Parks, museums and shopping centres keep asking us for a life-size young African elephant that moves, caught mid-stride. Each one is ordered by a single customer, and I expect about 20 a year. The back should be at least 1.6 m up, but the whole animal has to pass a goods door 1.6 m wide and 2 m high. With everything moving it must stay inside a 4 × 2 m plot. Keep it under 180 kg, so that four people and a pallet truck can place it.

The legs can stay still. The head should turn through 25° and nod through 18°, the trunk's tip should curl through 35° against the head, the mouth open through 18°, the ears flap through 25° and the tail swing through 35°. There and back should take no more than 4 seconds. Some stand in the rain, and they run up to eight hours a day in season. It plugs into our usual control box, which stands apart: 24 V DC, 800 W, six reversing outputs with current limits, and a 16 mm multicore with a 24-pole plug. When somebody hits stop, nothing may drop, and no lost signal may drive a joint past its end. Whatever comes down toward the floor must leave the 120 mm that ISO 13854 asks for a foot. On site the crew can clamp it to the ground and fence it off.

Aim for 12,000 euros a figure, with tooling spread over five years. We're a small metal and display shop: good welders, but nobody who can sculpt by hand, and our router can't take blocks as deep as half an animal.

**Design reasoning**

**What moves, and what it weighs**

Six outputs must serve six movements, so both ears share one. The head with jaw, ears and trunk comes to about 43 kg, with its centre some 0.41 m ahead of the nod axis. That is 43 × 9.81 × 0.41 = 173 Nm, by far the largest load. Both figures are estimates until a head is weighed.

The legs are fixed, so they can be the structure. The animal stands on an open frame of 80 × 80 × 2 mm tube, 1,600 × 680 mm, which the crew can clamp over its rails. Four posts of 40 × 40 × 2 mm tube follow the stride. The left fore post is the worst: its top stands 400 mm behind its foot. Carrying about 620 N as a free cantilever, it sees 250 Nm, or about 70 MPa. Mild steel S235, yielding at 235 MPa, is enough.

**A crank for every joint**

Air cylinders would need a compressor beside a box that gives only 24 V. Linear actuators suit the supply, but a failed limit switch lets them overrun. A crank that turns all round, with a rod to a longer lever, cannot push the joint past its dead centres. A worm gearmotor behind it, if self-locking, holds the pose without power. That would answer both safety demands without brakes or encoders.

Crank over lever sets each range. Two motor sizes cover everything: 15 Nm at 25 rpm, and 4 Nm at 30 rpm. With 90% linkage efficiency at mid-stroke:

- Neck turn: 42 on 160 mm gives 30° and 51 Nm, against an estimated 25–40 Nm.
- Nod: 36 on 200 mm gives 20° and 75 Nm.
- Trunk: 22 on 240 mm gives 10° at the root and 147 Nm, against about 49 Nm.
- Jaw: 21 on 115 mm gives 21° and 20 Nm, against 3–5 Nm.
- Ears: 21 on 80 mm gives 30° and 6.9 Nm each, against 3–6 Nm. This is the thinnest margin; an 18 mm crank would give 26° and 8 Nm.
- Tail: 26 on 75 mm gives 40° and 10 Nm, against 2–4 Nm.

**Balancing the head**

The nod drive's 75 Nm cannot lift 173 Nm. A third, larger motor size would cost more and strain the supply, so two tension springs carry most of the weight. With the head down each pulls with 430 N, 235 mm above the nod axis: 2 × 430 × 0.235 = 202 Nm. With it up, 260 N at 216 mm leaves 112 Nm. The drive handles the difference, at most 173 − 112 = 61 Nm. Long springs, with 40 coils of 5.3 mm wire, keep the rate at 2.1 N/mm. The rear eye bolts trim them by 15 mm either way, because the coated hide's weight will vary. A slack steel rope through each spring keeps a broken one captive.

**The neck**

The head hangs about 0.51 m ahead of the turn axis, which puts 215 Nm into an upright 30 mm shaft: about 81 MPa. Two bought flange bearings have their feet 50 mm apart back to back, so each carries less than 215 / 0.05 = 4.3 kN, against a static rating of about 11 kN. The shaft runs through the 8 mm yoke plate and a 40 mm tube welded onto it; one plate alone would have to take the moment through its weld.

The nod axis is a 25 mm shaft in two pillow blocks. The skull's cheeks go onto its ends from the front, drop into their hooks and are then bolted, so a heavy head can be hung first and secured afterwards.

**Curling the trunk on one output**

A motor at each of four hinges would need nine outputs. A pull cord needs only one, but lets the hinges share the bend as friction decides. I use four links joined by three pairs of coupling bars. Each link turns the next about as far as it turns itself, so 10° at the root becomes about 40° at the tip. The first link's plates run back past their hinge as the drive lever, which saves a separate lever and its joint.

Hinges are 12 mm hardened pins in flanged bronze bushes, packed with grease. A small plate in a slot stops each pin turning, so the wear goes into the bush.

**A hide without a sculptor**

A stiff laminated skin would weigh more and look dead at the joints. Foam coated with silicone suits, but we can neither carve it nor rout it. It is therefore pressed in shut moulds, as 28 shells that meet on seams. Five years' work spreads those moulds over 100 figures. Most shells part on the animal's middle plane or on a plane down each leg; only the head and the trunk's tip need a slide, for the tusks and the nostrils.

The shells of body and head are glued onto a cage of 6 mm rod. Those of the trunk's three long links sit on laser-cut rings. Coated stretch cloth closes the neck, the trunk joints, the tail, the throat and the ear roots. Drains in belly and head let out what still gets in.

The tusks are printed in nylon powder and the eyes in resin: at 40 of each a year, that saves more moulds.

**Steel by saw, laser and lathe**

Frames are sawn square tube, mitred where they meet aslant. The lower rails and the upper torso use 1.5 mm walls to save mass. Plates, levers and links are laser-cut S355, which the peak load on the trunk lever needs. Facing lugs are reamed in line after welding, because weld pull would bind a 12 mm pin that has only 0.08 mm of play. Shafts, pins and bushes are turned. Bearings, gearmotors, rod ends and the junction box are bought.

**Cable and current**

The main cable enters under the left hind foot and climbs that leg to a sealed junction box on the torso. Six leads go on from there, four of them in a slack bow across the neck. Rated load is 3 × 5 + 3 × 1.9 = 21 A. Two large motors at their 10 A limit make it 31 A, within the supply's 33 A, provided the drives start one after another.

**Building and opening it**

Weld and paint the frames; fit the junction box, then the neck; hang the head, then jaw, trunk, ears and tail; connect the leads and turn every crank through a full turn. Glue on all the foam except the hind quarters and the tail. The head then has its full weight, so the springs are trimmed through the open waist before the body is closed. There is no hatch: for service a seam is slit and sealed again, which keeps the hide whole but makes repairs slow.

**Check against the brief**

- Back height: met, 1.8 m against 1.6 m. Door, 2 × 1.6 m: met, 1.9 m high on lowered forks and at most 1.45 m over the ears with the head straight.
- Plot, 4 × 2 m: met, about 3.5 × 1.5 m with head and trunk raised and the neck turned.
- Mass: estimated at 140 kg; adding up the pieces gives nearer 157 kg. Under 180 kg either way; weigh the first one.
- Ranges (asked): met, at 30° turn (25°), 20° nod (18°), 40° trunk (35°), 21° jaw (18°), 30° ears (25°) and 40° tail (35°).
- Time, 4 s: met, 2.4 s there and back at the motors' rated speed.
- Supply and outputs: met, six drives and 31 A of 33 A, with staggered starts.
- Stop and overrun: overrun is met by the cranks. Stop isn't shown: the motors' maker must confirm that the worms lock under load, or the drives need brakes.
- Floor gap, 120 mm: met, 140 mm with head and trunk both right down.
- Rain and eight-hour days: to be tested. A day makes up to 12,000 nods, so spring fatigue, bush wear and motor heat under the foam must be worked out first. The large motors are only IP53 and rely on the hide; if it leaks, they must be IP65.
- Cost: not costed. Two motor sizes, plain tube and bought bearings serve it; 28 moulds weigh against it. Moulds, parts and hours must be priced before release.

Weak spots: unclamped, the figure tips sideways in a gust of about 16 m/s by estimate, so outdoors the clamps, still to be sized, are not optional. Near a dead centre a jammed crank can push its rod harder than at mid-stroke; rods and levers have yet to be calculated for that force. The moving joints can pinch, so the fence stays.

design.py (build123d, millimetres) builds the pieces and their assembly, and ends with product, the parts list, where each made piece names the folder of its shop programs. Its other words: bodies: what moves as one, the first standing still; joins: how the copies of a body hold; joints: a tree, each at 0 in the pose drawn; loops: pins that close a linkage; springs: their two ends; cables: drawn only; order: each copy with the way it comes from, and how far; show: about six seconds of the product at work; slings: cloth or cord fast to two bodies; yearly: how many are made in a year; spec: the ratings, loads, sizes and flows of such a product; drives: what moves each axis; tools: tool points with their payload. Part 1 of 4:

FILE: design.py
"""Animatronic young African elephant: a steel skeleton with six crank drives, under foam with a silicone hide."""

import math
from bisect import bisect
from functools import cache
from itertools import accumulate

from build123d import *


# The elephant looks along +X; its left side is +Y; the front of the base is at x = 0.

# ---- Stock: square tube as (side, wall), plate, rod
BASE_TUBE, FRAME_TUBE, LIGHT_TUBE = (80, 2), (40, 2), (25, 2)
RAIL_TUBE, CAGE_TUBE = (FRAME_TUBE[0], 1.5), (LIGHT_TUBE[0], 1.5)  # thinner, for the lower rails and the upper frame
SHEET, PLATE, THICK, HOOP_ROD, FRAME_ROD = 3, 5, 8, 6, 10
LIMB_D, LIMB_WALL = 14, 1.5  # round tube for ears and tail
ARM_SLEEVE, EYE_SLEEVE, WELD_GAP = (16, 2.5), (12, 1.5), 0.2  # round tube, welded in where a bolt clamps across square tube

# ---- Base and torso frame. The base is a plain open frame; on site it is clamped down over its rails, behind a fence.
BASE_L, BASE_W = 1600, 680
BASE_TOP, POST_Y = BASE_TUBE[0], (BASE_W - BASE_TUBE[0]) / 2
FRAME_Z, RAIL_Y, SHOULDER_X, HIP_X, CROSS_X = 1090, 100, -440, -1450, -700
FRAME_LOW, FRAME_TOP = FRAME_Z - FRAME_TUBE[0] / 2, FRAME_Z + FRAME_TUBE[0] / 2
UPPER_TOP, UPRIGHT_X, UPPER_END = 1430, -800, -1660
UPPER_LOW, UPPER_Z = UPPER_TOP - CAGE_TUBE[0], UPPER_TOP - CAGE_TUBE[0] / 2
# Each post: foot, knee and top as (x, z)
POSTS = {"left fore": ((-40, BASE_TOP), (-40, 400), (SHOULDER_X, FRAME_LOW), 1), "right fore": ((-600, BASE_TOP), (-400, 360), (SHOULDER_X, FRAME_LOW), -1),
         "left hind": ((-1560, BASE_TOP), (-1560, 400), (HIP_X, FRAME_LOW), 1), "right hind": ((-1100, BASE_TOP), (-1110, 400), (HIP_X, FRAME_LOW), -1)}
LEG_HOOP_R, LEG_HOOP_AT = 66, (190, 110)  # radius; how far up the shin and the thigh
HOOP_XS, SIDE_STRINGER_ZS = (-370, -520, -800, -1050, -1300, -1640), (1190, 1295, 1380)
# The cage hangs on stays under the lower rails and the neck arms, and stands on props from the upper rails, the tail deck and the front girdle
STAY_SEATS = [*[(x, FRAME_LOW) for x in HOOP_XS[1:5]], (HOOP_XS[0], FRAME_TOP)]
PROP_SEATS, PROP_Y, SHOULDER_PROP_Y = [*[(x, UPPER_TOP) for x in HOOP_XS[2:5]], (HOOP_XS[5], UPPER_TOP + SHEET)], 82, 250
BEDDING, ROD_BEND_R = 1, 1.5 * HOOP_ROD  # the cage presses so far into the foam; the tightest bend of its rod
HOOP_INSET, STRINGER_HOOK = 1.5 * HOOP_ROD - BEDDING, 30  # the ends of a stringer are turned in round the end hoops by so many degrees

# ---- Bought units
FLANGE_SIDE, FLANGE_BOLTS, FLANGE_FOOT, FLANGE_H, TURN_SHAFT_D = 108, 83, 13, 40, 30  # UCF206
PILLOW_L, PILLOW_BOLTS, PILLOW_FOOT, PILLOW_H, NOD_SHAFT_D = 140, 105, 16, 36.5, 25  # UCP205
FLANGE_SCREW, PILLOW_SCREW, SET_SCREW_L = 35, 15.5, 6  # where the set screws sit along the inner rings
# 24 V worm gearmotors, and the thickness of the cranks that they carry; peak: N m at the driver's current limit
LARGE = dict(name="Large", box=104, deep=52, nose=30, circle=76, screw=8, boss=16, worm=(44, 42), can=(76, 55, 125), shaft=16, seat=(14, 10), nut=10, crank=10,
             rated=15, peak=35, rpm=25)
SMALL = dict(name="Small", box=72, deep=38, nose=22, circle=51, screw=6, boss=12, worm=(30, 33), can=(58, 38, 95), shaft=13, seat=(11, 8), nut=8, crank=8,
             rated=4, peak=8, rpm=30)
SHOULDER, SPACER_L = 12, 15  # from a motor's face to its crank, and from the crank to the rod end
SEAT_PLAY, LINKAGE_EFFICIENCY = 0.04, 0.9  # of a crank on its flats; what rod, bushes and lever pass on
ROD_ENDS = {8: dict(ball=16, wide=12, head=24, thick=9, long=36, shank=12.5, collar=16, thread=16),
            10: dict(ball=19, wide=14, head=28, thick=10.5, long=43, shank=15, collar=19, thread=20)}  # ISO 12240-4 series K
PITCH = {3: 0.5, 4: 0.7, 5: 0.8, 6: 1, 8: 1.25, 10: 1.5, 12: 1.75, 16: 1.5, 25: 1.5}
CLEAR = {3: 3.4, 4: 4.5, 5: 5.5, 6: 6.6, 8: 9, 10: 11, 12: 13}
HEX_AF, NUT_H, THIN_NUT_H, LOCK_NUT_H = {8: 13, 10: 16, 12: 18, 16: 20, 25: 30}, {8: 6.8, 10: 8.4}, {8: 4, 10: 5}, {8: 9.2, 10: 11.4}
WASHERS = {8: (8.4, 16, 1.6), 10: (10.5, 20, 2), 12: (13, 24, 2.5)}  # ISO 7089: bore, outside, thickness

# ---- Pivots: a knuckle, packed with grease between two flanged bushes, turns on a ground pin that slips by hand into two reamed lugs
PIN_D, PIN_PLAY, LUG_R = 12, 0.08, 17  # pressing closes a bush by 0.035
# A keeper, screwed onto the first lug, lies in a slot of the pin and stops it turning and creeping; an E-clip secures the far end
KEEPER_FLAT, KEEPER_PLAY, PIN_HEAD = 3.5, 0.2, 3  # the slot's floor from the pin's axis, the play on each side of the keeper, the pin beyond the slot
KEEPER_REACH, KEEPER_W, KEEPER_SCREW = 18, 16, 5
END_PLAY, EAR_PLAY = 0.5, 1  # at each end of a pin or knuckle, and of an ear's long knuckle; the forks are welded in a jig
KNUCKLE_D, KNUCKLE_BORE, KNUCKLE_HOLE = 22, 14, 22.2
BUSH_D, BUSH_L, BUSH_FLANGE_D, BUSH_FLANGE, PRESS = 16, 10, 20, 2, 0.05
PIN_CLIP, STUD_CLIP = (9, 18.5, 1.1), (8, 16, 1)  # DIN 6799: groove, outside, thickness
PIN_TIP, CLIP_PLAY, FORK_GAP, BUSH_SEAT, CHAMFER, BUSH_CHAMFER = 2.5, 0.05, 30, BUSH_L + 1, 0.5, 0.3

# ---- Neck
TURN_X, NOD_X, TURN_COLLAR, TURN_COLLAR_D, SHAFT_PLAY = -260, -160, 6, 40, 0.02
PILLOW_Y, NOD_BOLT, NOD_TAP, NOD_TAP_DRILL, NOD_DRILL_DEPTH = 80, 12, 27, 10.2, 33
NOD_SPIGOT_D, HOOK_PLAY, HOOK_DROP = 18, 0.3, 20  # the skull hooks onto the nod shaft, and a bolt clamps each cheek to it
SHIM_D, SHIM, SHIM_TIP_R = 30, 1, 1.5  # the skull goes on with room at its right cheek; a slotted shim, picked to suit the weldment, then fills it
SPINE_X, SPINE_PROUD = (-450, -205), 3  # a tube on the yoke plate hands the head's moment to the turn shaft, which runs up through both
ARM_TOP = FRAME_TOP + FRAME_TUBE[0]
YOKE_Z = ARM_TOP + PLATE + FLANGE_H + TURN_COLLAR
YOKE_TOP = YOKE_Z + THICK
NOD_Z = YOKE_TOP + PILLOW_H
TURN_SHAFT_LOW = FRAME_TOP - PLATE - FLANGE_H - 3
TURN_MOTOR, TURN_CRANK, TURN_LEVER = (-585, 185), 42, 160
TURN_EYE_R, TURN_RELIEF = 13, (40, 25)  # the lever's tip, and the radius and reach of a hollow behind it that clears the rod end's shank
NOD_MOTOR, NOD_WEB_Y, NOD_CRANK, NOD_LEVER, NOD_LEVER_ANGLE = (-480, 1350), -44, 36, 200, 107
# Head and trunk hang near the low end of their strokes, so that with both right down the trunk's tip stays 140 mm off the floor (ISO 13854: 120 for a foot).
# The jaw shuts by 8 degrees, which leaves the tongue 13 mm under the palate, and opens by 13.
NOD_PHASE, TRUNK_PHASE, JAW_PHASE = 52, 65, 99  # of each crank, from the dead centre at which its rod pushes furthest
MAST_X, SPRING_BEAM_X, SPRING_BAR_X, SPRING_Z, SPRING_Y, SPRING_BEAM_L = -562.5, -710, -150, 1480, 74, 180
EYE_HEIGHT, EYE_RING_R, EYE_WIRE_R, EYE_SHANK = 15, 10, 3.5, 40
TRIM_SHANK, TRIM_OUT = 80, 20  # the rear eye bolts are set between two nuts, 15 mm either way, to balance the head with its hide on
# Each spring, 2.1 N/mm, pulls with 260 to 430 N over a nod. Its hooks then bear 455 to 760 MPa, 815 with the trim drawn up: half the strength of its wire.
SPRING_WIRE, SPRING_D, SPRING_COILS, SPRING_FREE = 5.3, 51, 40, 290  # EN 10270-1 DH, 1640 MPa
SAFETY_WIRE_D = 3  # a slack steel rope runs through each spring and is swaged to both eye bolts, so that a broken spring stays captive
SAFETY_WAVES = 45, 14, 7  # its slack: length, swing and number of the bows in which it lies
EYE_REACH = EYE_HEIGHT + EYE_RING_R - EYE_WIRE_R - SPRING_WIRE / 2  # where a spring's hook lies in its eye bolt
SPRING_L = SPRING_BAR_X - SPRING_BEAM_X - LIGHT_TUBE[0] - TRIM_OUT - 2 * EYE_REACH

# ---- Skull
SKULL_Z, SKULL_Y, SKULL_BACK, SKULL_CROSS_X, SKULL_FRONT_X = 1190, 125, -190, -30, 317.5
SKULL_LOW, SKULL_TOP = SKULL_Z - LIGHT_TUBE[0] / 2, SKULL_Z + LIGHT_TUBE[0] / 2
SKULL_IN, SKULL_OUT = SKULL_Y - LIGHT_TUBE[0] / 2, SKULL_Y + LIGHT_TUBE[0] / 2
WEB_BACK, WEB_FRONT, WEB_Y = SKULL_CROSS_X + LIGHT_TUBE[0] / 2, SKULL_FRONT_X - LIGHT_TUBE[0] / 2, 43
CROWN_Z, BRACE_X, BRACE_Y, BOW_XS = 1520, 222, 80, (-48, 265)
JAW, JAW_DROP, JAW_FRAME_L, JAW_FRAME_Y = (70, 1135), 39, 262, 16
JAW_MOTOR, SHORT_CRANK, JAW_LEVER, JAW_LEVER_ANGLE = (5, 1321), 21, 115, 55
EAR_X, EAR_Y, EAR_LOOP_ZS, EAR_LOOP_L = -80, 210, (1380, 1505), 425
EAR_LOOP_STEP, EAR_LOOP_LOW, EAR_BEND_R = (140, 250), 1240, 80  # both legs leave through the ear's root; the lower one then steps down into the lobe
EAR_MOTOR, EAR_CRANK_ANGLE, EAR_LEVER, EAR_LEVER_ANGLE = (170, 0), 62, 80, -124.5
EAR_SWEEP = {1: 2, -1: 15}  # the right ear lies further back than the left
SOCKET_D, SOCKET_WALL, SOCKET_L, SOCKET_BACK, TUSK_ROD_D, TUSK_ROD_IN = 21.3, 4.5, 80, 200, 12, 60
SOCKET_SLOT = 8  # each socket nests in a slot of its tusk plate, and is welded along both edges
SOCKET_Y = SKULL_OUT + THICK + math.sqrt(SOCKET_D ** 2 - SOCKET_SLOT ** 2) / 2

# ---- Trunk: four links, each pair of bars turns the next link about as far as its own has turned
TRUNK_ROOT, TRUNK_LINKS = (500, 1130), ((268, -53.5), (320, -54), (245, -41.5), (130, -31))  # length and slope
TRUNK_HORNS, HORN_R, TRUNK_ROOM_RS = (50, 38, 26), 12, (105, 84, 58, 47)
# Two closed hoops carry the foam of each long link. The spoke across each is welded between the link's plates.
TRUNK_HOOPS = (((75, 102), (200, 90)), ((90, 76), (235, 64)), ((65, 56), (165, 51)))  # place along the link, and outer radius
HOOP_RIM, HOOP_GROOVE, HOOP_FILLET = 6, 3, 2.5
TRUNK_MOTOR, TRUNK_CRANK, TRUNK_LEVER, TRUNK_LEVER_ANGLE = (196, 1290), 22, 240, 110
INNER_Y, OUTER_Y = ROD_ENDS[8]["wide"] / 2, FORK_GAP / 2  # inner faces of the narrow and the wide links
BAR_YS, BAR_WIDTHS = (WEB_Y + 2, 22, 22), (24, 20, 12)  # inner faces and widths; a pair buckles at 400 N on the tip, three times what the drive gives
STUD_DS, STUD_PLAY, WIDE_HORN_R = (18, 14, 14), 0.3, 15  # the studs' bodies, welded through both plates of a link
JOURNAL_D, EYE_BUSH_D, EYE_FLANGE_D, EYE_FLANGE, TIE_D = 10, 14, 17, 1, 10
TIES = (55, 115)  # their places along the last link

# ---- Tail
TAIL_X, TAIL_MOTOR, TAIL_CRANK, TAIL_LEVER, TAIL_LEVER_ANGLE, TAIL_STUB = -1785, (-1570, 0), 26, 75, 70, (-1745, -1695)
TAIL_Z, TAIL_BEND_R = 1415, 75
TAIL_CORE = (-1915, TAIL_Z), (-1917, 1200)  # below its core the tail is soft and swings

# ---- Wiring
BOARD_X, BOARD_SIZE, BOARD_T, BOARD_HOLES = -1175, (56, 128), 1.6, (46, 80)
TERMINAL_X, TERMINAL_PITCH, SIGNAL_Y, BOARD_CORNER = 18, 5.08, 53, 3
# The board lies in a sealed box, and every cable enters it through a gland.
BOX_SIZE, BOX_WALL, BOX_FLOOR, BOX_R, LID_H = (200, 150, 60), 4, 3, 6, 15
BOX_BOSS, LID_SCREW, LID_INSERT, LID_POST = (8, 6), 4, 12, 7  # a boss under the board; the lid's screws, their inserts' depth, and the radius of their posts
BOX_LUG, BOX_LUG_Y, BOX_SCREW = (16, 4), 62, 5
GASKET, GASKET_GROOVE = (1.6, 2), (2.4, 1.6)  # width and height; the lid squeezes it by a fifth
LEAD_GLAND, LEAD_GLAND_PITCH, LEAD_GLAND_ZS, MAIN_GLAND_Z = 16, 34, (18, 44), 30
GLAND_SHANK, GLAND_NUT_H = 8, 4
TRAY_TOP, TRAY_W, TRAY_LAP, HARNESS_X = FRAME_TOP + PLATE, 20, 5, -930
BOARD_Z = TRAY_TOP + BOX_FLOOR + BOX_BOSS[1]
MAIN_CABLE_D, LEAD_D, SIGNAL_D, PLUG = 16, 7, 4, (-1720, 760, 19)
SMALL_CLAMP, NECK_CLAMP, LARGE_CLAMP, CLAMP_BAND, CLAMP_W, CLAMP_TAB, CLAMP_SCREW = 16, 18, 22, 2, 12, 6.5, 5  # rubber-lined P-clamps, DIN 3016
ARM_CLAMP, YOKE_CLAMP, CHEEK_CLAMP = (0, -110), (-15, 62), (30, 58)  # their screws, from the origins of their plates
LEAD_TIE, LEAD_TIE_ZS = (4.8, 1.3), (1210, 1330)
GLAND, GLAND_THREAD, GLAND_TAB_R = (-1630, 302, 76), 25, 20  # under the left hind foot, M25 x 1.5
GLAND_CAPS = {GLAND_THREAD: (28, 30, MAIN_CABLE_D), LEAD_GLAND: (19, 24, LEAD_D)}  # across and high, and the cable that each grips

# ---- Sculpture. A row is one section: (x, z of one edge, x, z of the opposite edge, inner y, outer y, where it is widest, fullness).
# Rows of centred shapes give a half width in place of the two y.
TORSO_ROWS = [(-1860, 1340, -1860, 1200, 50, 0.5, 2.0), (-1850, 1440, -1850, 1110, 140, 0.5, 2.2), (-1822, 1525, -1822, 1015, 215, 0.5, 2.4),
              (-1758, 1632, -1758, 910, 286, 0.5, 2.6), (-1640, 1728, -1640, 822, 328, 0.5, 2.8), (-1470, 1786, -1470, 770, 350, 0.5, 2.8),
              (-1280, 1795, -1280, 735, 366, 0.53, 2.7), (-1050, 1774, -1050, 712, 392, 0.55, 2.7), (-800, 1742, -800, 725, 376, 0.55, 2.6),
              (-600, 1725, -600, 792, 348, 0.55, 2.5), (-470, 1698, -470, 854, 320, 0.55, 2.4), (-370, 1652, -370, 926, 264, 0.52, 2.4),
              (-312, 1638, -290, 974, 231, 0.5, 2.4), (-285, 1634, -200, 988, 224, 0.5, 2.4)]  # the neck ends aslant, clear of the raised skull
HEAD_ROWS = [(-180, 1698, -228, 941, 259, 0.5, 3.0), (-125, 1716, -140, 952, 264, 0.5, 2.7), (-5, 1730, -35, 978, 256, 0.48, 2.5),
             (145, 1708, 70, 1012, 236, 0.45, 2.5), (275, 1652, 175, 1034, 212, 0.45, 2.5), (365, 1548, 260, 1044, 190, 0.45, 2.5),
             (447, 1435, 325, 1042, 164, 0.45, 2.4), (560, 1300, 400, 1005, 143, 0.45, 2.3), (655, 1150, 475, 935, 127, 0.5, 2.3),
             (745, 980, 570, 850, 114, 0.5, 2.2), (838, 820, 692, 705, 94, 0.5, 2.2), (935, 675, 828, 562, 78, 0.5, 2.1),
             (1045, 560, 978, 455, 60, 0.5, 2.1), (1155, 478, 1112, 385, 50, 0.5, 2.0), (1215, 445, 1178, 357, 46, 0.5, 2.0),
             (1265, 440, 1197, 325, 48, 0.5, 1.8)]  # runs on into the trunk and its two fingers
LEG_ROWS = {
    "left fore": [(205, 66, -115, 66, 142, 462, 0.5, 2.3), (218, 100, -132, 100, 130, 476, 0.5, 2.3), (175, 160, -130, 160, 158, 460, 0.5, 2.2),
                  (95, 235, -122, 235, 192, 412, 0.5, 2.1), (76, 300, -140, 300, 190, 396, 0.5, 2.1), (84, 390, -178, 390, 186, 398, 0.5, 2.1),
                  (28, 520, -255, 520, 186, 392, 0.5, 2.1), (-52, 700, -370, 700, 150, 392, 0.5, 2.1), (-134, 860, -505, 860, 100, 402, 0.5, 2.1),
                  (-284, 1030, -600, 1030, 140, 412, 0.5, 2.1), (-368, 1220, -680, 1220, 140, 396, 0.5, 2.1), (-450, 1400, -740, 1400, 150, 352, 0.5, 2.1),
                  (-560, 1530, -740, 1530, 200, 286, 0.5, 2.0)],
    "right fore": [(-668, 84, -738, 365, 160, 440, 0.5, 2.3), (-630, 68, -712, 384, 148, 455, 0.5, 2.3), (-570, 84, -655, 388, 162, 450, 0.5, 2.2),
                   (-492, 135, -595, 388, 185, 428, 0.5, 2.1), (-400, 215, -540, 410, 195, 402, 0.5, 2.1), (-288, 335, -510, 450, 190, 394, 0.5, 2.1),
                   (-280, 520, -525, 545, 190, 386, 0.5, 2.1), (-272, 700, -595, 700, 150, 394, 0.5, 2.1), (-258, 860, -680, 860, 98, 408, 0.5, 2.1),
                   (-288, 1030, -722, 1030, 116, 416, 0.5, 2.1), (-360, 1220, -730, 1220, 130, 396, 0.5, 2.1), (-450, 1400, -745, 1400, 150, 352, 0.5, 2.1),
                   (-560, 1530, -740, 1530, 200, 286, 0.5, 2.0)],
    "left hind": [(-1355, 66, -1720, 66, 162, 438, 0.5, 2.3), (-1340, 100, -1735, 100, 150, 450, 0.5, 2.3), (-1368, 160, -1730, 160, 170, 434, 0.5, 2.2),
                  (-1428, 235, -1714, 235, 190, 400, 0.5, 2.1), (-1442, 330, -1700, 330, 195, 384, 0.5, 2.1), (-1388, 520, -1664, 520, 190, 380, 0.5, 2.1),
                  (-1284, 700, -1650, 700, 150, 392, 0.5, 2.1), (-1214, 860, -1680, 860, 95, 404, 0.5, 2.1), (-1240, 1050, -1738, 1050, 100, 406, 0.5, 2.1),
                  (-1300, 1250, -1755, 1250, 120, 386, 0.5, 2.1), (-1340, 1430, -1730, 1430, 150, 356, 0.5, 2.1), (-1400, 1590, -1600, 1590, 200, 286, 0.5, 2.0)],
    "right hind": [(-865, 66, -1268, 66, 160, 456, 0.5, 2.3), (-850, 100, -1284, 100, 150, 468, 0.5, 2.3), (-892, 160, -1268, 160, 178, 446, 0.5, 2.2),
                   (-958, 235, -1242, 235, 202, 410, 0.5, 2.1), (-980, 330, -1238, 330, 205, 398, 0.5, 2.1), (-1000, 520, -1300, 520, 194, 394, 0.5, 2.1),
                   (-1008, 700, -1397, 700, 150, 395, 0.5, 2.1), (-1045, 860, -1505, 860, 95, 404, 0.5, 2.1), (-1145, 1050, -1645, 1050, 100, 406, 0.5, 2.1),
                   (-1260, 1250, -1730, 1250, 120, 386, 0.5, 2.1), (-1340, 1430, -1730, 1430, 150, 356, 0.5, 2.1), (-1400, 1590, -1600, 1590, 200, 286, 0.5, 2.0)],
}
# A swell raises or sinks the side of a shape along a line: (x, z, x, z, radius, height).
FACE_SWELLS = [(385, 1385, 315, 1425, 34, 16), (310, 1432, 215, 1425, 40, 30), (190, 1415, 110, 1365, 40, 20),  # brow
               (335, 1350, 250, 1345, 45, -10),  # eye socket
               (235, 1535, 130, 1525, 52, -22), (70, 1475, 40, 1470, 34, -10),  # temple
               (100, 1365, 0, 1385, 48, 18),  # cheek bone
               (-42, 1310, -45, 1180, 22, -10), (0, 1290, -5, 1190, 26, 12),  # ear canal, and the flap before it
               (190, 1280, 20, 1270, 44, -14), (130, 1140, 10, 1120, 85, 22),  # cheek and jowl
               (275, 1610, 200, 1640, 50, 20), (150, 1630, 20, 1620, 45, 12),  # dome of the forehead
               (270, 1255, 310, 1160, 58, 26)]  # root of the tusk
BODY_SWELLS = [(-640, 850, -1150, 890, 45, 24),  # ledge of the belly
               (-1170, 1420, -1150, 1200, 60, -8), (-1310, 1640, -1410, 1480, 60, 20)]  # hollow of the flank, and hip bone
STIFLES = {"left hind": [(-1310, 1020, -1290, 900, 65, 16)], "right hind": [(-1160, 980, -1125, 880, 65, 16)]}
FOREHEAD = (0.341, 0.07, 14)  # its dome ends in a step above the trunk: where along the rows of the head, over what share it rises, how high
# The pad of a knee is drawn outward from the front of its leg, so that its wrinkles run in rings.
KNEE_ROWS = [(-70, 92, -70, -92, -58, 76, 0.5, 2.0), (-20, 88, -20, -88, -56, 74, 0.5, 2.0), (3, 70, 3, -70, -44, 58, 0.5, 2.0), (15, 26, 15, -26, -16, 22, 0.5, 2.0)]
KNEES, KNEE_CREASES = {"left fore": (80, 340, 0), "right fore": (-290, 342, 20)}, (24, 2)  # x, z, and how far it looks down
# The sheath is drawn along the root of its tusk.
SHEATH_ROWS = [(-275, 105, -280, 25, -35, 18, 0.5, 2.0), (-160, 82, -170, -62, -54, 50, 0.5, 2.0), (-72, 62, -76, -56, -50, 51, 0.5, 2.0),
               (0, 43, 0, -43, -43, 43, 0.5, 2.0)]
# The ears are drawn outward from their hinge: x outward, y forward.
EAR_ROWS = [(20, 1610, 180, 1668, -14, 16, 0.6, 3.5), (36, 1560, 322, 1632, -14, 18, 0.6, 3.5), (46, 1500, 436, 1558, -15, 21, 0.6, 3.5),
            (52, 1460, 505, 1480, -14, 15, 0.6, 3.5), (54, 1440, 515, 1435, -15, 23, 0.6, 3.5), (56, 1410, 490, 1365, -14, 15, 0.6, 3.5),
            (58, 1385, 486, 1300, -15, 22, 0.6, 3.5), (58, 1360, 468, 1235, -14, 15, 0.6, 3.5), (58, 1335, 440, 1150, -15, 22, 0.6, 3.5),
            (58, 1310, 392, 1085, -14, 15, 0.6, 3.5), (58, 1280, 340, 1040, -15, 20, 0.6, 3.5), (57, 1250, 285, 1012, -14, 16, 0.6, 3.5),
            (54, 1205, 205, 968, -14, 19, 0.6, 3.5), (44, 1150, 110, 946, -10, 17, 0.6, 3.5), (38, 1080, 72, 958, -6, 9, 0.5, 3.0)]
EAR_ROLL_ROWS = [(-60, 1664, 24, 1480, -30, 68, 0.5, 2.2), (30, 1686, 88, 1550, -28, 70, 0.5, 2.2), (135, 1704, 160, 1592, -26, 72, 0.5, 2.2),
                 (235, 1698, 228, 1616, -24, 60, 0.5, 2.2), (340, 1654, 312, 1600, -20, 44, 0.5, 2.1), (424, 1588, 396, 1556, -18, 30, 0.5, 2.0),
                 (468, 1508, 454, 1500, -5, 7, 0.5, 2.0)]  # the thick upper edge
EAR_DISH = [(200, 1500, 190, 1200, 90, -4), (70, 1520, 80, 1120, 45, 8)]
# The ear joins the head by its upper half only, on a root that runs from the thick edge down to the lobe; the lobe hangs free, behind the line of the notch.
EAR_ROOT_ROWS = [(-20, 1610, 20, 1345, -23, 29, 0.5, 3.5), (104, 1636, 104, 1345, -23, 28, 0.5, 3.5), (175, 1625, 175, 1362, -8, 8, 0.5, 3.0)]
EAR_NOTCH = [(34, 1090), (68, 1200), (80, 1280), (100, 1334), (100, 1750)]
# Under its skin the root's foam is cut back from the head along this line (x, z), and bevelled to both sides for the swing
EAR_CLEARANCE = [(66, 1300), (66, 1440), (53, 1515), (40, 1562), (13, 1622), (-4, 1646), (-45, 1688), (-45, 1760)]
EAR_LAND, EAR_BEVEL = 6, 17
# Lip and tongue are drawn along the jaw frame, from its hinge.
LIP_ROWS = [(105, 60, 105, -60, 68, 0.5, 2.3), (170, 50, 170, -50, 68, 0.5, 2.3), (240, 37, 240, -37, 56, 0.5, 2.2), (292, 30, 292, -30, 38, 0.5, 2.0),
            (314, 16, 314, -16, 14, 0.5, 2.0)]
TONGUE_ROWS = [(105, 20, 105, -20, 42, 0.5, 2.3), (190, 32, 190, -32, 48, 0.5, 2.3), (255, 32, 255, -32, 41, 0.5, 2.2), (288, 22, 288, -22, 28, 0.5, 2.0),
               (302, 8, 302, -8, 10, 0.5, 2.0)]
TAIL_ROWS = [(-1815, 1452, -1815, 1378, 40, 0.5, 2.0), (-1890, 1442, -1866, 1372, 36, 0.5, 2.0), (-1944, 1360, -1884, 1345, 30, 0.5, 2.0),
             (-1942, 1200, -1892, 1200, 24, 0.5, 2.0), (-1936, 980, -1900, 980, 18, 0.5, 2.0), (-1947, 880, -1889, 880, 22, 0.5, 2.0),
             (-1923, 800, -1913, 800, 6, 0.5, 2.0)]
# Wrinkles: pitch and depth. The finest grain is tooled into the wet silicone
BODY_CREASES, LEG_CREASES, HEAD_CREASES, EAR_CREASES, TAIL_CREASES = (58, 3.8), (39, 2.7), (27, 2.2), (34, 2.8), (40, 2)
TRUNK_CREASES, SHEATH_CREASES, ROLL_CREASES, LIP_CREASES = ((27, 2.8), (25, 2.6), (22, 2.2), (19, 1.7)), (34, 1.5), (36, 1.6), (22, 1.5)
TOES, TOE_PITCH, TOE_CLEFT, TOE_HEIGHT = 5, 45, 30, 135
EYE, EYE_SIZE, EYE_BALL, EYE_SEAT, EYE_YAW = (287, 174, 1352), (28, 16), 33, 2, 14
EYE_LIDS = ((50, 31, 0), (68, 46, 20))  # the lids, and the fold that rings them: half length, half height, how far sunk
NOSTRIL_D, NOSTRIL_Y, NOSTRIL_DEPTH, NOSTRIL_SLOPE = 24, 19, 22, -30
TUSK_ROOT, TUSK_DROP, TUSK_ROLL = (413, SOCKET_Y, 1060), 50, 25
TUSK_R, TUSK_SWEEP, TUSK_SIZES, TUSK_SEAT = 400, 52, (33, 32.5, 30, 26, 20, 12), 10  # its curve, and its radii from root to tip
TUSK_WALL = 5  # hollow beyond its rod, whose hole lets the powder out

# Three coats of silicone seal the shells. They are drawn as the foam's own face, and weighed with it at 0.15 g/cm3
DRAIN, HEAD_DRAIN_X, DRAIN_D = (-1035, 28), -145, 10  # in the lowest part of the belly, and in the head's floor ahead of the neck's skin
FOAM_WALL, BELLY_SEAM, LEG_ROOM_TOP = 18, 960, 940
LEG_POINTS, TORSO_POINTS = 56, 96  # round one section of the hide
EDGE_STEPS = {LEG_POINTS: 8, TORSO_POINTS: 6}  # these long outlines take longer edges than the rest
LEG_SEAM, WAIST_X, ENDS = POST_Y - FRAME_TUBE[0] / 2, HOOP_XS[2], {"fore": 1, "hind": -1}
# Rooms under the foam, as rounded sections: (x, floor, roof, half width).
TORSO_ROOM = [(-1815, 1075, 1490, 165), (-1750, 932, 1610, 256), (-1640, 842, 1706, 300), (-1470, 790, 1764, 322), (-1300, 755, 1772, 336),
              (-1050, 730, 1750, 358), (-800, 744, 1716, 342), (-520, 848, 1682, 298), (-370, 952, 1624, 235), (-285, 1002, 1608, 202),
              (-175, 1014, 1608, 196)]
HEAD_ROOM = [(-260, 952, 1656, 241), (-140, 972, 1692, 240), (-48, 1002, 1700, 230), (130, 1055, 1678, 200), (265, 1075, 1612, 160),
             (360, 1072, 1500, 136), (450, 1050, 1392, 112), (490, 1100, 1310, 90)]
ROOM_ROUND = 0.95  # corner radius as a share of the half width
TRUNK_MARKS, TRUNK_GAPS = (0.461, 0.612, 0.765, 0.886, 1), (34, 27, 21, 17)  # where the hinges lie along the rows of the head, and the room left there
GAP_FOLD = 4  # the skin sinks so far into each gap, and folds into the 8 mm or more that the stroke leaves of it
TAIL_HOLE = (74, 50)  # half width and height of the slot in which the tail's root swings clear
# The mouth is a blind pocket, walled off from the skull by palate, cheeks and throat
UPPER_LIP, MOUTH_Y, MOUTH_WALL = (316, 1040), 75, 14
THROAT, THROAT_H = 56, 60  # the throat stands square to the jaw frame, so far from its hinge, and reaches so far above and below it
THROAT_HOLE = (27, (-26, 20))  # the frame swings in it, behind the throat's skin: half width, and from and to
EAR_SLIT = (54, 18)  # each leg of an ear's loop swings clear in a slit, under the ear's skin

# ---- Skin. Stretch cloth, coated like the foam, closes neck, trunk, tail, throat and the roots of the ears against rain and fingers. Only its laps are glued; between them it unfolds or stretches.
SKIN, SKIN_LAP, SKIN_SAG = 1, 16, 0.6  # thickness, lap, and the share of a crease's depth that it sinks into
NECK_SKIN_XS, NECK_FOLDS = (-325, -164), (0.3, 0.65)  # its two edges, and where its two wrinkles lie
NECK_TUCK, NECK_LAYER = (15, 95), 6  # its slack lies in a tuck, from and to so far behind the end of the neck, in layers so far apart
TRUNK_BANDS = ((18, 120), (55, 66), (42, 56), (26, 46))  # how far it reaches behind and ahead of each gap; it stretches by a fifth at most
# A thinner cloth blends each ear's root into the head, within a box; it unfolds from the corner between the two, and stretches by a fifth at most
EAR_SKIN, EAR_PATCH = 0.4, ((-160, 36), (140, 296), (1315, 1740))


# ---------------------------------------------------------------- sculpture

def centred(rows):
    return [(*row[:4], -row[4], *row[4:]) for row in rows]


def flowing(rows):
    """The length of a shape, and its row at any share of that length, on curves that never overshoot the given rows."""
    steps = [max(math.dist(a[:2], b[:2]), math.dist(a[2:4], b[2:4]), abs(a[5] - b[5])) for a, b in zip(rows, rows[1:])]
    rates = [[(v - u) / h for u, v in zip(a, b)] for a, b, h in zip(rows, rows[1:], steps)]
    slopes = [rates[0], *([2 * p * q / (p + q) if p * q > 0 else 0 for p, q in zip(a, b)] for a, b in zip(rates, rates[1:])), rates[-1]]
    marks = [0, *accumulate(steps)]

    def row_at(share):
        k = min(bisect(marks, share * marks[-1]), len(steps)) - 1
        t, h = (share * marks[-1] - marks[k]) / steps[k], steps[k]
        return [(1 + 2 * t) * (1 - t) ** 2 * a + t * (1 - t) ** 2 * h * p + t * t * (3 - 2 * t) * b + t * t * (t - 1) * h * q
                for a, b, p, q in zip(rows[k], rows[k + 1], slopes[k], slopes[k + 1])]
    return marks[-1], row_at


def surface_point(row, angle, parting, sunk=0, swells=(), flat=False):
    """A point of a row's outline; angle 0 is its first edge. It is sunk toward the row's middle, or on a flat shape into its side."""
    xa, za, xb, zb, y0, y1, widest, full = row
    c, s = math.cos(angle), math.sin(angle)
    reach = (abs(c) ** full + abs(s) ** full) ** (-1 / full)
    toward, dy = reach * c * (widest if c > 0 else 1 - widest), reach * abs(s) * ((y1 if s > 0 else y0) - parting)
    dx, dz = (xa - xb) * toward, (za - zb) * toward
    x, z, rise, inward = xa + (xb - xa) * widest + dx, za + (zb - za) * widest + dz, 0, sunk / math.hypot(dx, dy, dz)
    for x0, z0, x1, z1, radius, height in swells:
        t = min(max(((x - x0) * (x1 - x0) + (z - z0) * (z1 - z0)) / ((x1 - x0) ** 2 + (z1 - z0) ** 2), 0), 1)
        rise += height * math.exp(-(math.dist((x, z), (x0 + t * (x1 - x0), z0 + t * (z1 - z0))) / radius) ** 2)
    if flat:
        rise, inward = rise - sunk, 0
    return Vector(x - dx * inward, parting + dy * (1 + rise / (y1 - parting) - inward), z - dz * inward)


def outline(points):
    """A smooth closed curve, as one edge for every few steps."""
    at, steps = lambda k: points[k % len(points)], EDGE_STEPS.get(len(points), 4)
    way = lambda k: ((at(k + 1) - at(k - 1)) * 8 - (at(k + 2) - at(k - 2))) / 12
    return [Edge.make_spline([at(k + j) for j in range(steps + 1)], [way(k), way(k + steps)], parameters=list(range(steps + 1)), scale=False)
            for k in range(0, len(points), steps)]


def bands(sections):
    return [Face.make_surface_from_curves(p, q) for a, b in zip(sections, sections[1:]) for p, q in zip(a, b)]


def banded(sections):
    """A loft with a straight band from each section to the next."""
    return Solid(Shell([Face(Wire(sections[0])), *bands(sections), Face(Wire(sections[-1]))]))


def looped(sections):
    """A ring: the loft runs on from the last section to the first."""
    return Solid(Shell(bands([*sections, sections[0]])))


def angles(count):
    return [2 * math.pi * (j + 1.5) / count for j in range(count)]


def grown(row, by):
    """A row whose outline lies so much further out all round."""
    way = slope(row[2:4], row[:2])
    return [*polar(row[:2], by, way), *polar(row[2:4], -by, way), row[4] - by, row[5] + by, *row[6:]]


def creased(rows, creases, parting=0, around=32, span=(0, 1), swells=(), cleft=None, deep=1, within=(0, 1), flat=False, proud=0):
    """The sections of a wrinkled shape through rows: bands between V-shaped creases that wander and fade as they run round it. Beyond within it is plain."""
    (length, row_at), (pitch, depth) = flowing(rows), creases
    count = max(round(length * (span[1] - span[0]) / pitch), 1)
    step, lip = (span[1] - span[0]) / count, min(2.2 * depth, 0.18 * pitch) / length

    def section(share, wander=lambda a: 0, sunk=lambda a: 0):
        places = [(a, share + wander(a)) for a in angles(around)]
        return outline([surface_point(grown(row_at(s), proud), a, parting, sunk(a) + (cleft(a, s * length) if cleft else 0), swells, flat) for a, s in places])

    sections = [section(span[0])]
    shares = [span[0] + (i + 0.5) * step for i in range(count)]
    for share in shares[bisect(shares, within[0]):bisect(shares, within[1])]:
        n = share * length / pitch
        wander = lambda a: step * (0.2 * math.sin(2.3 * n) * math.cos(3 * a) + 0.09 * math.sin(1.1 * n + 1) * math.cos(7 * a))
        sunk = lambda a: deep * depth * (0.6 + 0.25 * math.cos(1.7 * n) * math.cos(3 * a) + 0.3 * math.sin(2.9 * n) * math.cos(4 * a))
        sections += [section(share - lip, wander), section(share, wander, sunk), section(share + lip, wander)]
    return [*sections, section(span[1])]


def hide(*shape, **details):
    return banded(creased(*shape, **details))


def plain(row, around, sunk=0, swells=()):
    return outline([surface_point(row, a, 0, sunk, swells) for a in angles(around)])


def smooth(rows, count=10):
    row_at = flowing(rows)[1]
    return Solid.make_loft([Wire(plain(row_at(i / count), 16)) for i in range(count + 1)])


def toes(angle, above_sole):
    """Depth of the clefts between the toes round the front of a foot."""
    turn = abs(math.degrees(math.remainder(angle, 2 * math.pi))) / TOE_PITCH
    fade = max(1 - (above_sole / TOE_HEIGHT) ** 2, 0) * min(max(TOES / 2 + 0.5 - turn, 0) * 2, 1)
    return TOE_CLEFT * fade * (1 - abs(math.cos(math.pi * turn))) ** 1.3


def forehead(angle, from_neck):
    """The dome of the forehead, as a negative depth."""
    end, rise, height = FOREHEAD
    before = (end - from_neck / HEAD_LENGTH) / rise
    return -height * max(math.cos(angle), 0) * math.exp(-(before if before > 0 else 10 * before) ** 2)


def room(rows):
    """A loft through rounded sections (x, floor, roof, half width)."""
    def section(x, floor, roof, half):
        r = ROOM_ROUND * half
        centres = [(half - r, roof - r), (r - half, roof - r), (r - half, floor + r), (half - r, floor + r)]
        arcs = [Edge.make_three_point_arc(*[(x, *polar(centres[k // 5], r, 18 * k + 9 * j)) for j in range(3)]) for k in range(20)]
        return arcs + [Edge.make_line(arcs[k - 1] @ 1, arcs[k] @ 0) for k in range(0, 20, 5)]

    steps = [(a, b, math.ceil((b[0] - a[0]) / 70)) for a, b in zip(rows, rows[1:])]
    return banded([*(section(*(u + (v - u) * k / count for u, v in zip(a, b))) for a, b, count in steps for k in range(count)), section(*rows[-1])])


def block(x, y, z):
    return Solid.make_box(x[1] - x[0], y[1] - y[0], z[1] - z[0], Plane((x[0], y[0], z[0])))


def slot(points, y0, y1):
    """A side-view outline pushed through from y0 to y1."""
    return Solid.extrude(Face(Wire.make_polygon([(x, y0, z) for x, z in points])), (0, y1 - y0, 0))


def channel(path, radius):
    """The room that a bent rod or tube takes."""
    return Solid.sweep(Face(Wire.make_circle(radius, Plane(path @ 0, z_dir=path % 0))), path)


HEAD_LENGTH, head_row = flowing(centred(HEAD_ROWS))


def torso_rows(end):
    """The fore or the hind half of the body; they meet on a hoop."""
    return centred([row for row in TORSO_ROWS if (row[0] - WAIST_X) * ENDS[end] >= 0])


@cache
def torso(end):
    return hide(torso_rows(end), BODY_CREASES, around=TORSO_POINTS, swells=BODY_SWELLS)


@cache
def torso_room(end):
    return room([row for row in TORSO_ROOM if (row[0] - WAIST_X) * ENDS[end] >= -300])


@cache
def leg(name):
    shape = hide(LEG_ROWS[name], LEG_CREASES, LEG_SEAM, LEG_POINTS, swells=STIFLES.get(name, ()), cleft=toes)
    if name in KNEES:
        x, z, tilt = KNEES[name]
        shape += Pos(x, LEG_SEAM, z) * Rot(0, tilt, 0) * hide(KNEE_ROWS, KNEE_CREASES, around=16)
    return shape


@cache
def leg_room(name):
    rows = [row for row in LEG_ROWS[name][1:] if row[1] < LEG_ROOM_TOP]
    rows.append([LEG_ROOM_TOP if k in (1, 3) else (a + b) / 2 for k, (a, b) in enumerate(zip(rows[-1], LEG_ROWS[name][len(rows) + 1]))])
    return banded([outline([surface_point(row, a, LEG_SEAM, FOAM_WALL + (TOE_CLEFT if k < 2 else 0)) for a in angles(48)]) for k, row in enumerate(rows)])


# ---------------------------------------------------------------- layout

X, Y, Z = Vector(1, 0, 0), Vector(0, 1, 0), Vector(0, 0, 1)
SIDES = (1, -1)


def polar(start, length, angle):
    return start[0] + length * math.cos(math.radians(angle)), start[1] + length * math.sin(math.radians(angle))


def slope(a, b):
    return math.degrees(math.atan2(b[1] - a[1], b[0] - a[0]))


def xz(point, y=0):
    return Vector(point[0], y, point[1])


def on(origin, z_dir, x_dir=None):
    return Plane(origin, x_dir=x_dir or (Y if abs(Vector(z_dir).X) > 0.9 else X), z_dir=z_dir).location


def along(place, way=X):
    return (place * Pos(way)).position - place.position


def upright(point, y=0, angle=0):
    """Places what is drawn in side view: its x turned up by angle, its thickness running from y toward -Y."""
    return on(xz(point, y), -Y, xz(polar((0, 0), 1, angle)))


def across(x, z, length, y=0):
    """Places a tube along Y, centred on y."""
    return on((x, y - length / 2, z), Z, Y)


HINGES = list(accumulate(TRUNK_LINKS, lambda at, link: polar(at, *link), initial=TRUNK_ROOT))
LINKS = [upright(at, 0, angle) for at, (_, angle) in zip(HINGES, TRUNK_LINKS)]
TRUNK_TIP = [(a + b) / 2 for a, b in zip(HEAD_ROWS[-1][:2], HEAD_ROWS[-1][2:4])]
# Each coupling bar runs from below one hinge to above the next.
BAR_ENDS = [(polar(HINGES[k], horn, TRUNK_LINKS[k][1] - 90), polar(HINGES[k + 1], horn, TRUNK_LINKS[k][1] + 90)) for k, horn in enumerate(TRUNK_HORNS)]
NOD = (NOD_X, NOD_Z)
NOD_EYE, JAW_EYE, TRUNK_EYE = polar(NOD, NOD_LEVER, NOD_LEVER_ANGLE), polar(JAW, JAW_LEVER, JAW_LEVER_ANGLE), polar(TRUNK_ROOT, TRUNK_LEVER, TRUNK_LEVER_ANGLE)
EAR_LEVER_ANGLES = {side: side * (EAR_LEVER_ANGLE + EAR_SWEEP[side]) for side in SIDES}
EAR_EYES = {side: polar((EAR_X, side * EAR_Y), EAR_LEVER, EAR_LEVER_ANGLES[side]) for side in SIDES}
EARS = {side: Pos(EAR_X, side * EAR_Y) * Rot(0, 0, side * (90 + EAR_SWEEP[side])) for side in SIDES}
EAR_LOOP_PLACE = upright((0, EAR_LOOP_ZS[1]))
TAIL_EYE = polar((TAIL_X, 0), TAIL_LEVER, TAIL_LEVER_ANGLE)
JAW_PLACE = Pos(xz(JAW)) * Rot(0, JAW_DROP, 0)
SOCKET_ENDS = [polar(TUSK_ROOT[::2], back, 180 - TUSK_DROP) for back in (SOCKET_BACK, SOCKET_BACK - SOCKET_L)]
TUSK_AXES = {side: Pos(TUSK_ROOT[0], side * TUSK_ROOT[1], TUSK_ROOT[2]) * Rot(0, 90 + TUSK_DROP, 0) for side in SIDES}
EYES = {side: on((EYE[0], side * (EYE[1] + EYE_SEAT), EYE[2]), side * Y) for side in SIDES}


class Drive:
    """A gearmotor whose crank turns all round. at: where the shaft leaves its face; can: the way its motor points."""

    def __init__(self, name, body, motor, number, at, axis, can, throw, eye=None, phase=None, crank=None, wall=PLATE):
        self.name, self.body, self.motor, self.number, self.at, self.axis, self.throw = name, body, motor, number, Vector(at), axis, throw
        if eye:  # without a phase, the crank stands at mid-stroke
            reach = Vector(eye) - self.at - axis * (Vector(eye) - self.at).dot(axis)
            crank = reach.normalized().rotate(Axis((0, 0, 0), axis), phase or math.degrees(math.acos(throw / 2 / reach.length)))
        self.case, self.shaft = on(at, axis, can), on(at, axis, crank)
        self.crank, self.washer = self.shaft * Pos(0, 0, SHOULDER), self.shaft * Pos(0, 0, SHOULDER + motor["crank"])
        self.nut, self.spacer = self.washer * Pos(0, 0, WASHERS[motor["nut"]][2]), self.washer * Pos(throw, 0)
        self.screws = [self.case * Pos(*polar((0, 0), motor["circle"] / 2, 90 + 120 * k), wall) for k in range(3)]


class Rod:
    """A rod with a rod end at the crank and one at the lever. grip: what the lever's bolt clamps, measured from the ball along the motor's shaft."""

    def __init__(self, name, drive, size, number, pivot, eye, grip, level=0):
        self.name, self.drive, self.size, self.number, end, axis = name, drive, size, number, ROD_ENDS[size], drive.axis
        self.pin = (drive.spacer * Pos(0, 0, SPACER_L + end["wide"] / 2 + level * (end["wide"] + WASHERS[size][2]))).position
        self.eye, self.pivot, hub = (Vector(p) + axis * (self.pin - Vector(p)).dot(axis) for p in (eye, pivot, drive.at))
        self.length, way = (self.eye - self.pin).length, (self.eye - self.pin).normalized()
        self.ends = [on(self.pin, axis, way), on(self.eye, axis, -way)]
        self.nuts = [place * Pos(end["long"], 0) * Rot(0, 90, 0) for place in self.ends]
        self.cut = 5 * round((self.length - 2 * end["long"] + 1.5 * end["thread"]) / 5)
        self.studding = on((self.pin + self.eye) / 2 + way * self.cut / 2, way, axis)
        self.crank_bolt = self.ends[0] * Pos(0, 0, end["wide"] / 2)
        self.head_way = axis if grip[0] > grip[1] else -axis
        self.lever_bolt, self.lever_nut = on(self.eye + axis * grip[0], self.head_way), on(self.eye + axis * grip[1], -self.head_way)
        self.lever, self.frame = self.eye - self.pivot, hub - self.pivot

    def swing(self, axis, short=0.15):
        """The lever's angles about axis, just short of the two dead centres of the crank."""
        a, b = self.lever.length, self.frame.length
        opening = lambda c: math.degrees(math.acos((a * a + b * b - c * c) / (2 * a * b)))
        sense = math.copysign(1, self.frame.cross(self.lever).dot(axis))
        angles = [opening(self.length + way * self.drive.throw) - self.lever.get_angle(self.frame) - way * short for way in SIDES]
        return sorted(math.trunc(100 * sense * angle) / 100 for angle in angles)


TURN_DRIVE = Drive("turn", "frame", LARGE, 1, (*TURN_MOTOR, ARM_TOP), Z, -X, TURN_CRANK, (TURN_X, TURN_LEVER, 0))
NOD_DRIVE = Drive("nod", "yoke", LARGE, 2, xz(NOD_MOTOR, NOD_WEB_Y), Y, X, NOD_CRANK, xz(NOD_EYE), NOD_PHASE)
TRUNK_DRIVE = Drive("trunk", "head", LARGE, 3, xz(TRUNK_MOTOR, WEB_Y), -Y, -X, TRUNK_CRANK, xz(TRUNK_EYE), TRUNK_PHASE)
JAW_DRIVE = Drive("jaw", "head", SMALL, 1, xz(JAW_MOTOR, -WEB_Y), Y, X, SHORT_CRANK, xz(JAW_EYE), JAW_PHASE)
EAR_DRIVE = Drive("ear", "head", SMALL, 2, (*EAR_MOTOR, CROWN_Z + SHEET), -Z, Y, SHORT_CRANK, crank=polar((0, 0), 1, EAR_CRANK_ANGLE), wall=SHEET)
TAIL_DRIVE = Drive("tail", "frame", SMALL, 3, (*TAIL_MOTOR, UPPER_TOP + SHEET), -Z, -X, TAIL_CRANK, (*TAIL_EYE, 0), wall=SHEET)
LARGE_DRIVES, SMALL_DRIVES = [TURN_DRIVE, NOD_DRIVE, TRUNK_DRIVE], [JAW_DRIVE, EAR_DRIVE, TAIL_DRIVE]
CHANNELS = [TAIL_DRIVE, NOD_DRIVE, JAW_DRIVE, EAR_DRIVE, TRUNK_DRIVE, TURN_DRIVE]  # along the junction board, from right to left

BALL_8, BALL_10 = ROD_ENDS[8]["wide"] / 2, ROD_ENDS[10]["wide"] / 2
TURN_ROD = Rod("turn", TURN_DRIVE, 10, 1, (TURN_X, 0, 0), (TURN_X, TURN_LEVER, 0), (BALL_10 + THICK, -BALL_10))
NOD_ROD = Rod("nod", NOD_DRIVE, 10, 2, xz(NOD), xz(NOD_EYE), (BALL_10, -BALL_10 - PLATE))
TRUNK_ROD = Rod("trunk", TRUNK_DRIVE, 8, 1, xz(TRUNK_ROOT), xz(TRUNK_EYE), (INNER_Y + PLATE, -INNER_Y - PLATE))
JAW_ROD = Rod("jaw", JAW_DRIVE, 8, 2, xz(JAW), xz(JAW_EYE), (-BALL_8, BALL_8 + PLATE))
LEFT_EAR_ROD = Rod("left ear", EAR_DRIVE, 8, 3, (EAR_X, EAR_Y, 0), (*EAR_EYES[1], 0), (BALL_8, -BALL_8 - PLATE))
RIGHT_EAR_ROD = Rod("right ear", EAR_DRIVE, 8, 4, (EAR_X, -EAR_Y, 0), (*EAR_EYES[-1], 0), (BALL_8, -BALL_8 - PLATE), level=1)
TAIL_ROD = Rod("tail", TAIL_DRIVE, 8, 5, (TAIL_X, 0, 0), (*TAIL_EYE, 0), (BALL_8, -BALL_8 - PLATE))
NECK_RODS, EAR_RODS = [TURN_ROD, NOD_ROD], [LEFT_EAR_ROD, RIGHT_EAR_ROD]
LIGHT_RODS = [TRUNK_ROD, JAW_ROD, *EAR_RODS, TAIL_ROD]


class Pivot:
    """A pin along axis through two lugs that stand gap apart, with the knuckle centred between them. Its keeper lies on the first lug, toward tail."""

    def __init__(self, middle, axis, tail, gap, lugs, play=END_PLAY):
        self.at, self.axis, self.tail, self.knuckle_l = Vector(middle), axis, tail, gap - 2 * (BUSH_FLANGE + play)
        self.span = gap + sum(lugs) + END_PLAY
        self.knuckle, self.pin = on(self.at - axis * self.knuckle_l / 2, axis), on(self.at - axis * (gap / 2 + lugs[0]), axis, tail)
        self.bushes = [on(self.at + axis * way * self.knuckle_l / 2, axis * way) for way in SIDES]
        self.clip, self.keeper = self.pin * Pos(0, 0, self.span), self.pin * Pos(0, 0, -SHEET)
        self.screw = self.keeper * Pos(KEEPER_REACH, 0) * Rot(180, 0, 0)


EAR_LOW = SKULL_TOP + PLATE
JAW_PIVOT, ROOT_PIVOT = (Pivot(xz(at), Y, tail, 2 * (WEB_Y - PLATE), (PLATE, PLATE)) for at, tail in ((JAW, Z), (TRUNK_ROOT, -X)))  # both lie between the motor plates
TRUNK_PIVOTS = [Pivot(xz(at), Y, tail, FORK_GAP, (PLATE, PLATE)) for at, tail in zip(HINGES[1:4], (along(LINKS[1]), -along(LINKS[1]), along(LINKS[3])))]
TAIL_PIVOT = Pivot((TAIL_X, 0, UPPER_TOP - FRAME_TUBE[0] / 2), Z, X, FRAME_TUBE[0], (PLATE, SHEET))
EAR_PIVOTS = [Pivot((EAR_X, side * EAR_Y, (EAR_LOW + CROWN_Z) / 2), Z, -side * Y, CROWN_Z - EAR_LOW, (PLATE, SHEET), EAR_PLAY) for side in SIDES]
PIVOTS = [ROOT_PIVOT, *TRUNK_PIVOTS, TAIL_PIVOT, JAW_PIVOT, *EAR_PIVOTS]

FLANGES = [on((TURN_X, 0, ARM_TOP + PLATE), Z), on((TURN_X, 0, FRAME_TOP - PLATE), -Z)]
FLANGE_HOLES = [(sx * FLANGE_BOLTS / 2, sy * FLANGE_BOLTS / 2) for sx in SIDES for sy in SIDES]
PILLOWS = [on((NOD_X, side * PILLOW_Y, NOD_Z), -side * Y, side * X) for side in SIDES]

PILLOW_HOLES = [(NOD_X + sx * PILLOW_BOLTS / 2, sy * PILLOW_Y) for sy in SIDES for sx in SIDES]
EYE_SEATS = [on((x + way * LIGHT_TUBE[0] / 2, side * SPRING_Y, SPRING_Z), way * X) for x, way in ((SPRING_BEAM_X, 1), (SPRING_BAR_X, -1)) for side in SIDES]
EYE_BOLTS = [*[seat * Pos(0, 0, TRIM_OUT) for seat in EYE_SEATS[:2]], *EYE_SEATS[2:]]
NOD_SHOULDERS = {1: SKULL_IN - PLATE, -1: SKULL_IN - PLATE - SHIM}  # from the middle of the nod shaft
NOD_ENDS = {side: SKULL_IN - END_PLAY for side in SIDES}
NOD_WASHERS = [on(xz(NOD, side * SKULL_IN), side * Y) for side in SIDES]
BOARD_SCREWS = [(sx * BOARD_HOLES[0] / 2, sy * BOARD_HOLES[1] / 2) for sx in SIDES for sy in SIDES]
BOX = Pos(BOARD_X, 0, TRAY_TOP)
BOX_LUGS = [(sx * (BOX_SIZE[0] + BOX_LUG[0]) / 2, sy * BOX_LUG_Y) for sx in SIDES for sy in SIDES]
LID_SCREWS = [(sx * (BOX_SIZE[0] / 2 - LID_POST), sy * (BOX_SIZE[1] / 2 - LID_POST)) for sx, sy in ((1, -1), (1, 1), (-1, 1), (-1, -1))]
MAIN_ENTRY = on((-BOX_SIZE[0] / 2, 0, MAIN_GLAND_Z), -X)
LEAD_ENTRIES = [on((BOX_SIZE[0] / 2, k * LEAD_GLAND_PITCH, z), X) for k in (-1, 0, 1) for z in LEAD_GLAND_ZS]  # in the order of the channels
TRAY_XS = [*[BOARD_X + x for x, _ in BOX_LUGS[::2]], HARNESS_X]
MAST_Y = NOD_WEB_Y + PLATE + LIGHT_TUBE[0] / 2
ARM_FRONT, ARM_BACK = TURN_X + FLANGE_SIDE / 2, CROSS_X - FRAME_TUBE[0] / 2
SHINS = {name: upright(foot, side * POST_Y, slope(foot, knee)) for name, (foot, knee, _, side) in POSTS.items()}
THIGHS = {name: upright(knee, side * POST_Y, slope(knee, top)) for name, (_, knee, top, side) in POSTS.items()}
BRACE = (SKULL_FRONT_X, SKULL_TOP), (BRACE_X, CROWN_Z)


def post_cuts(name):
    foot, knee, top, _ = POSTS[name]
    shin, thigh = slope(foot, knee), slope(knee, top)
    return {f"{name} shin": (FRAME_TUBE, math.dist(foot, knee), shin - 90, (shin - thigh) / 2),
            f"{name} thigh": (FRAME_TUBE, math.dist(knee, top), (thigh - shin) / 2, thigh - 90)}


def room_row(rows, x):
    return next(row for row in rows if row[0] == x)


def hoop_corner(x):
    """The radius of a hoop's centre line at its corners, and their middles: how far out, the lower one's height and the upper one's."""
    _, floor, roof, half = room_row(TORSO_ROOM, x)
    corner = ROOM_ROUND * half
    return corner - HOOP_INSET, half - corner, floor + corner, roof - corner


def hoop_reach(x, z):
    """How far out a rod at height z must reach to lap its hoop."""
    radius, out, low, high = hoop_corner(x)
    return round(out + math.sqrt(radius ** 2 - max(low - z, z - high, 0) ** 2) + HOOP_ROD / 2)


def hoop_top(x, y, inset=0):
    radius, out, _, high = hoop_corner(x)
    return high + math.sqrt((radius - inset) ** 2 - (y - out) ** 2)


def stay_length(k):
    x, z = STAY_SEATS[k]
    return 2 * hoop_reach(x, z - HOOP_ROD / 2)


def shoulder_prop_top():
    """Where a prop that leans back from the front girdle crosses the second hoop, touching it."""
    x, y = HOOP_XS[1], SHOULDER_PROP_Y
    square = Vector(0, 1, hoop_top(x, y + 0.5) - hoop_top(x, y - 0.5)).cross(Vector(x + HOOP_ROD - SHOULDER_X, 0, hoop_top(x, y) - FRAME_TOP))
    return x + HOOP_ROD * square.length / abs(square.X), hoop_top(x, y)


SHOULDER_PROP = (SHOULDER_X, FRAME_TOP), shoulder_prop_top()
SHOULDER_PROP_L, SHOULDER_PROP_LEAN = round(math.dist(*SHOULDER_PROP)) + HOOP_ROD, slope(*SHOULDER_PROP) - 90

# The cutting list: stock, length on the centre line, mitre at each end.
TUBES = {
    "base rail": (BASE_TUBE, BASE_L - BASE_TUBE[0], 45, -45),
    "base bar": (BASE_TUBE, BASE_W - BASE_TUBE[0], 45, -45),
    **{part: cut for name in POSTS for part, cut in post_cuts(name).items()},
    "girdle bar": (FRAME_TUBE, 2 * POST_Y + FRAME_TUBE[0], 0, 0),
    "lower rail": (RAIL_TUBE, SHOULDER_X - HIP_X - FRAME_TUBE[0], 0, 0),
    "lower cross": (FRAME_TUBE, 2 * RAIL_Y - FRAME_TUBE[0], 0, 0),
    "neck arm": (FRAME_TUBE, ARM_FRONT - ARM_BACK, 0, 0),
    "upright": (CAGE_TUBE, UPPER_LOW - FRAME_TOP, 0, 0),
    "upper rail": (CAGE_TUBE, UPRIGHT_X + CAGE_TUBE[0] / 2 - UPPER_END, 0, 0),
    "upper cross": (CAGE_TUBE, 2 * RAIL_Y - CAGE_TUBE[0], 0, 0),
    "tail stub": (FRAME_TUBE, TAIL_STUB[1] - TAIL_STUB[0], 0, 0),
    "mast": (LIGHT_TUBE, SPRING_Z - LIGHT_TUBE[0] / 2 - YOKE_TOP, 0, 0),
    "yoke spine": (FRAME_TUBE, SPINE_X[1] - SPINE_X[0], 0, 0),
    "spring arm": (LIGHT_TUBE, MAST_X - SPRING_BEAM_X, 0, 0),
    "spring beam": (LIGHT_TUBE, SPRING_BEAM_L, 0, 0),
    "spring bar": (LIGHT_TUBE, 2 * (SKULL_IN - PLATE), 0, 0),
    "skull rail": (LIGHT_TUBE, WEB_FRONT - SKULL_BACK, 0, 0),
    "skull cross": (LIGHT_TUBE, 2 * SKULL_IN, 0, 0),
    "skull front": (LIGHT_TUBE, 2 * SKULL_OUT, 0, 0),
    "skull brace": (LIGHT_TUBE, math.dist(*BRACE), slope(*BRACE) - 90, slope(*BRACE) - 90),
}
TUBE_HOLES = {"neck arm": ([TURN_X + side * FLANGE_BOLTS / 2 - ARM_BACK for side in SIDES], ARM_SLEEVE[0] + WELD_GAP),
              "yoke spine": ([TURN_X - SPINE_X[0]], TURN_SHAFT_D + WELD_GAP),
              "spring beam": ([SPRING_BEAM_L / 2 + side * SPRING_Y for side in SIDES], EYE_SLEEVE[0] + WELD_GAP),
              "spring bar": ([SKULL_IN - PLATE + side * SPRING_Y for side in SIDES], EYE_SLEEVE[0] + WELD_GAP)}

BASE_CORNERS = [Pos(x, y, BASE_TOP / 2) * Rot(0, 0, 90 * k) for k, (x, y) in enumerate(
    [(BASE_TOP / 2 - BASE_L, -POST_Y), (-BASE_TOP / 2, -POST_Y), (-BASE_TOP / 2, POST_Y), (BASE_TOP / 2 - BASE_L, POST_Y)])]
HOOPS = [[on((x, 0, sum(room_row(TORSO_ROOM, x)[1:3]) / 2), X, side * Y) for side in SIDES] for x in HOOP_XS]
STAYS = [on((x + HOOP_ROD, -stay_length(k) / 2, z - HOOP_ROD / 2), Y) for k, (x, z) in enumerate(STAY_SEATS)]
PROPS = [on((x + HOOP_ROD, 0, 0), X) for x, _ in PROP_SEATS]
LINK_FACES = (INNER_Y, OUTER_Y, INNER_Y, OUTER_Y)
LINK_PLATES = [[link * Pos(0, 0, z) for z in (face, -face - PLATE)] for link, face in zip(LINKS, LINK_FACES)]
LINK_HOOPS = [[link * Pos(at - PLATE / 2, 0) * Rot(0, 90, 0) for at, _ in hoops] for link, hoops in zip(LINKS, TRUNK_HOOPS)]
BARS = [[upright(a, y, slope(a, b)) for y in (bar_y + PLATE, -bar_y)] for (a, b), bar_y in zip(BAR_ENDS, BAR_YS)]  # left and right
BAR_EYES = [(xz(eye, side * bar_y), side * Y) for ends, bar_y in zip(BAR_ENDS, BAR_YS) for side in SIDES for eye in ends]  # on the inner face, and outward
TUSKS = [TUSK_AXES[side] * Rot(0, 0, 180 - side * TUSK_ROLL) for side in SIDES]
SOCKETS = [TUSK_AXES[side] * Pos(0, 0, -SOCKET_BACK) for side in SIDES]
SET_SCREWS = [place * Pos(d / 2 + SET_SCREW_L, 0, z) * Rot(0, 90, 0)
              for places, d, z in ((FLANGES, TURN_SHAFT_D, FLANGE_SCREW), (PILLOWS, NOD_SHAFT_D, PILLOW_SCREW)) for place in places]
FLANGE_HEADS = [FLANGES[0] * Pos(*at, FLANGE_FOOT) for at in FLANGE_HOLES]
FLANGE_NUTS = [FLANGES[1] * Pos(x, -y, FLANGE_FOOT) for x, y in FLANGE_HOLES]
PILLOW_HEADS = [Pos(*at, YOKE_TOP + PILLOW_FOOT) for at in PILLOW_HOLES]
SPRINGS = [place * Pos(0, 0, EYE_REACH) for place in EYE_BOLTS]


def clamp_ring(size):
    """The middle of a P-clamp's ring, from its screw."""
    return Vector(0, size / 2 + CLAMP_BAND + CLAMP_TAB, size / 2 + CLAMP_BAND)


TRAY_CLAMP = (0, -clamp_ring(LARGE_CLAMP).Y)
# Each clamp: its body, its size, and where its screw stands.
CLAMPS = {"cheek": ("head", SMALL_CLAMP, upright(NOD, SKULL_IN - PLATE) * Pos(CHEEK_CLAMP)),
          "arm": ("frame", NECK_CLAMP, Pos(*TURN_MOTOR, ARM_TOP + PLATE) * Pos(ARM_CLAMP) * Rot(0, 0, 180)),
          "yoke": ("yoke", NECK_CLAMP, Pos(TURN_X, 0, YOKE_TOP) * Pos(YOKE_CLAMP) * Rot(0, 0, 180)),
          "leads": ("frame", LARGE_CLAMP, Pos(HARNESS_X, 0, TRAY_TOP) * Pos(TRAY_CLAMP))}
TIED_LEAD = (CAGE_TUBE[0] + LEAD_D) / 2
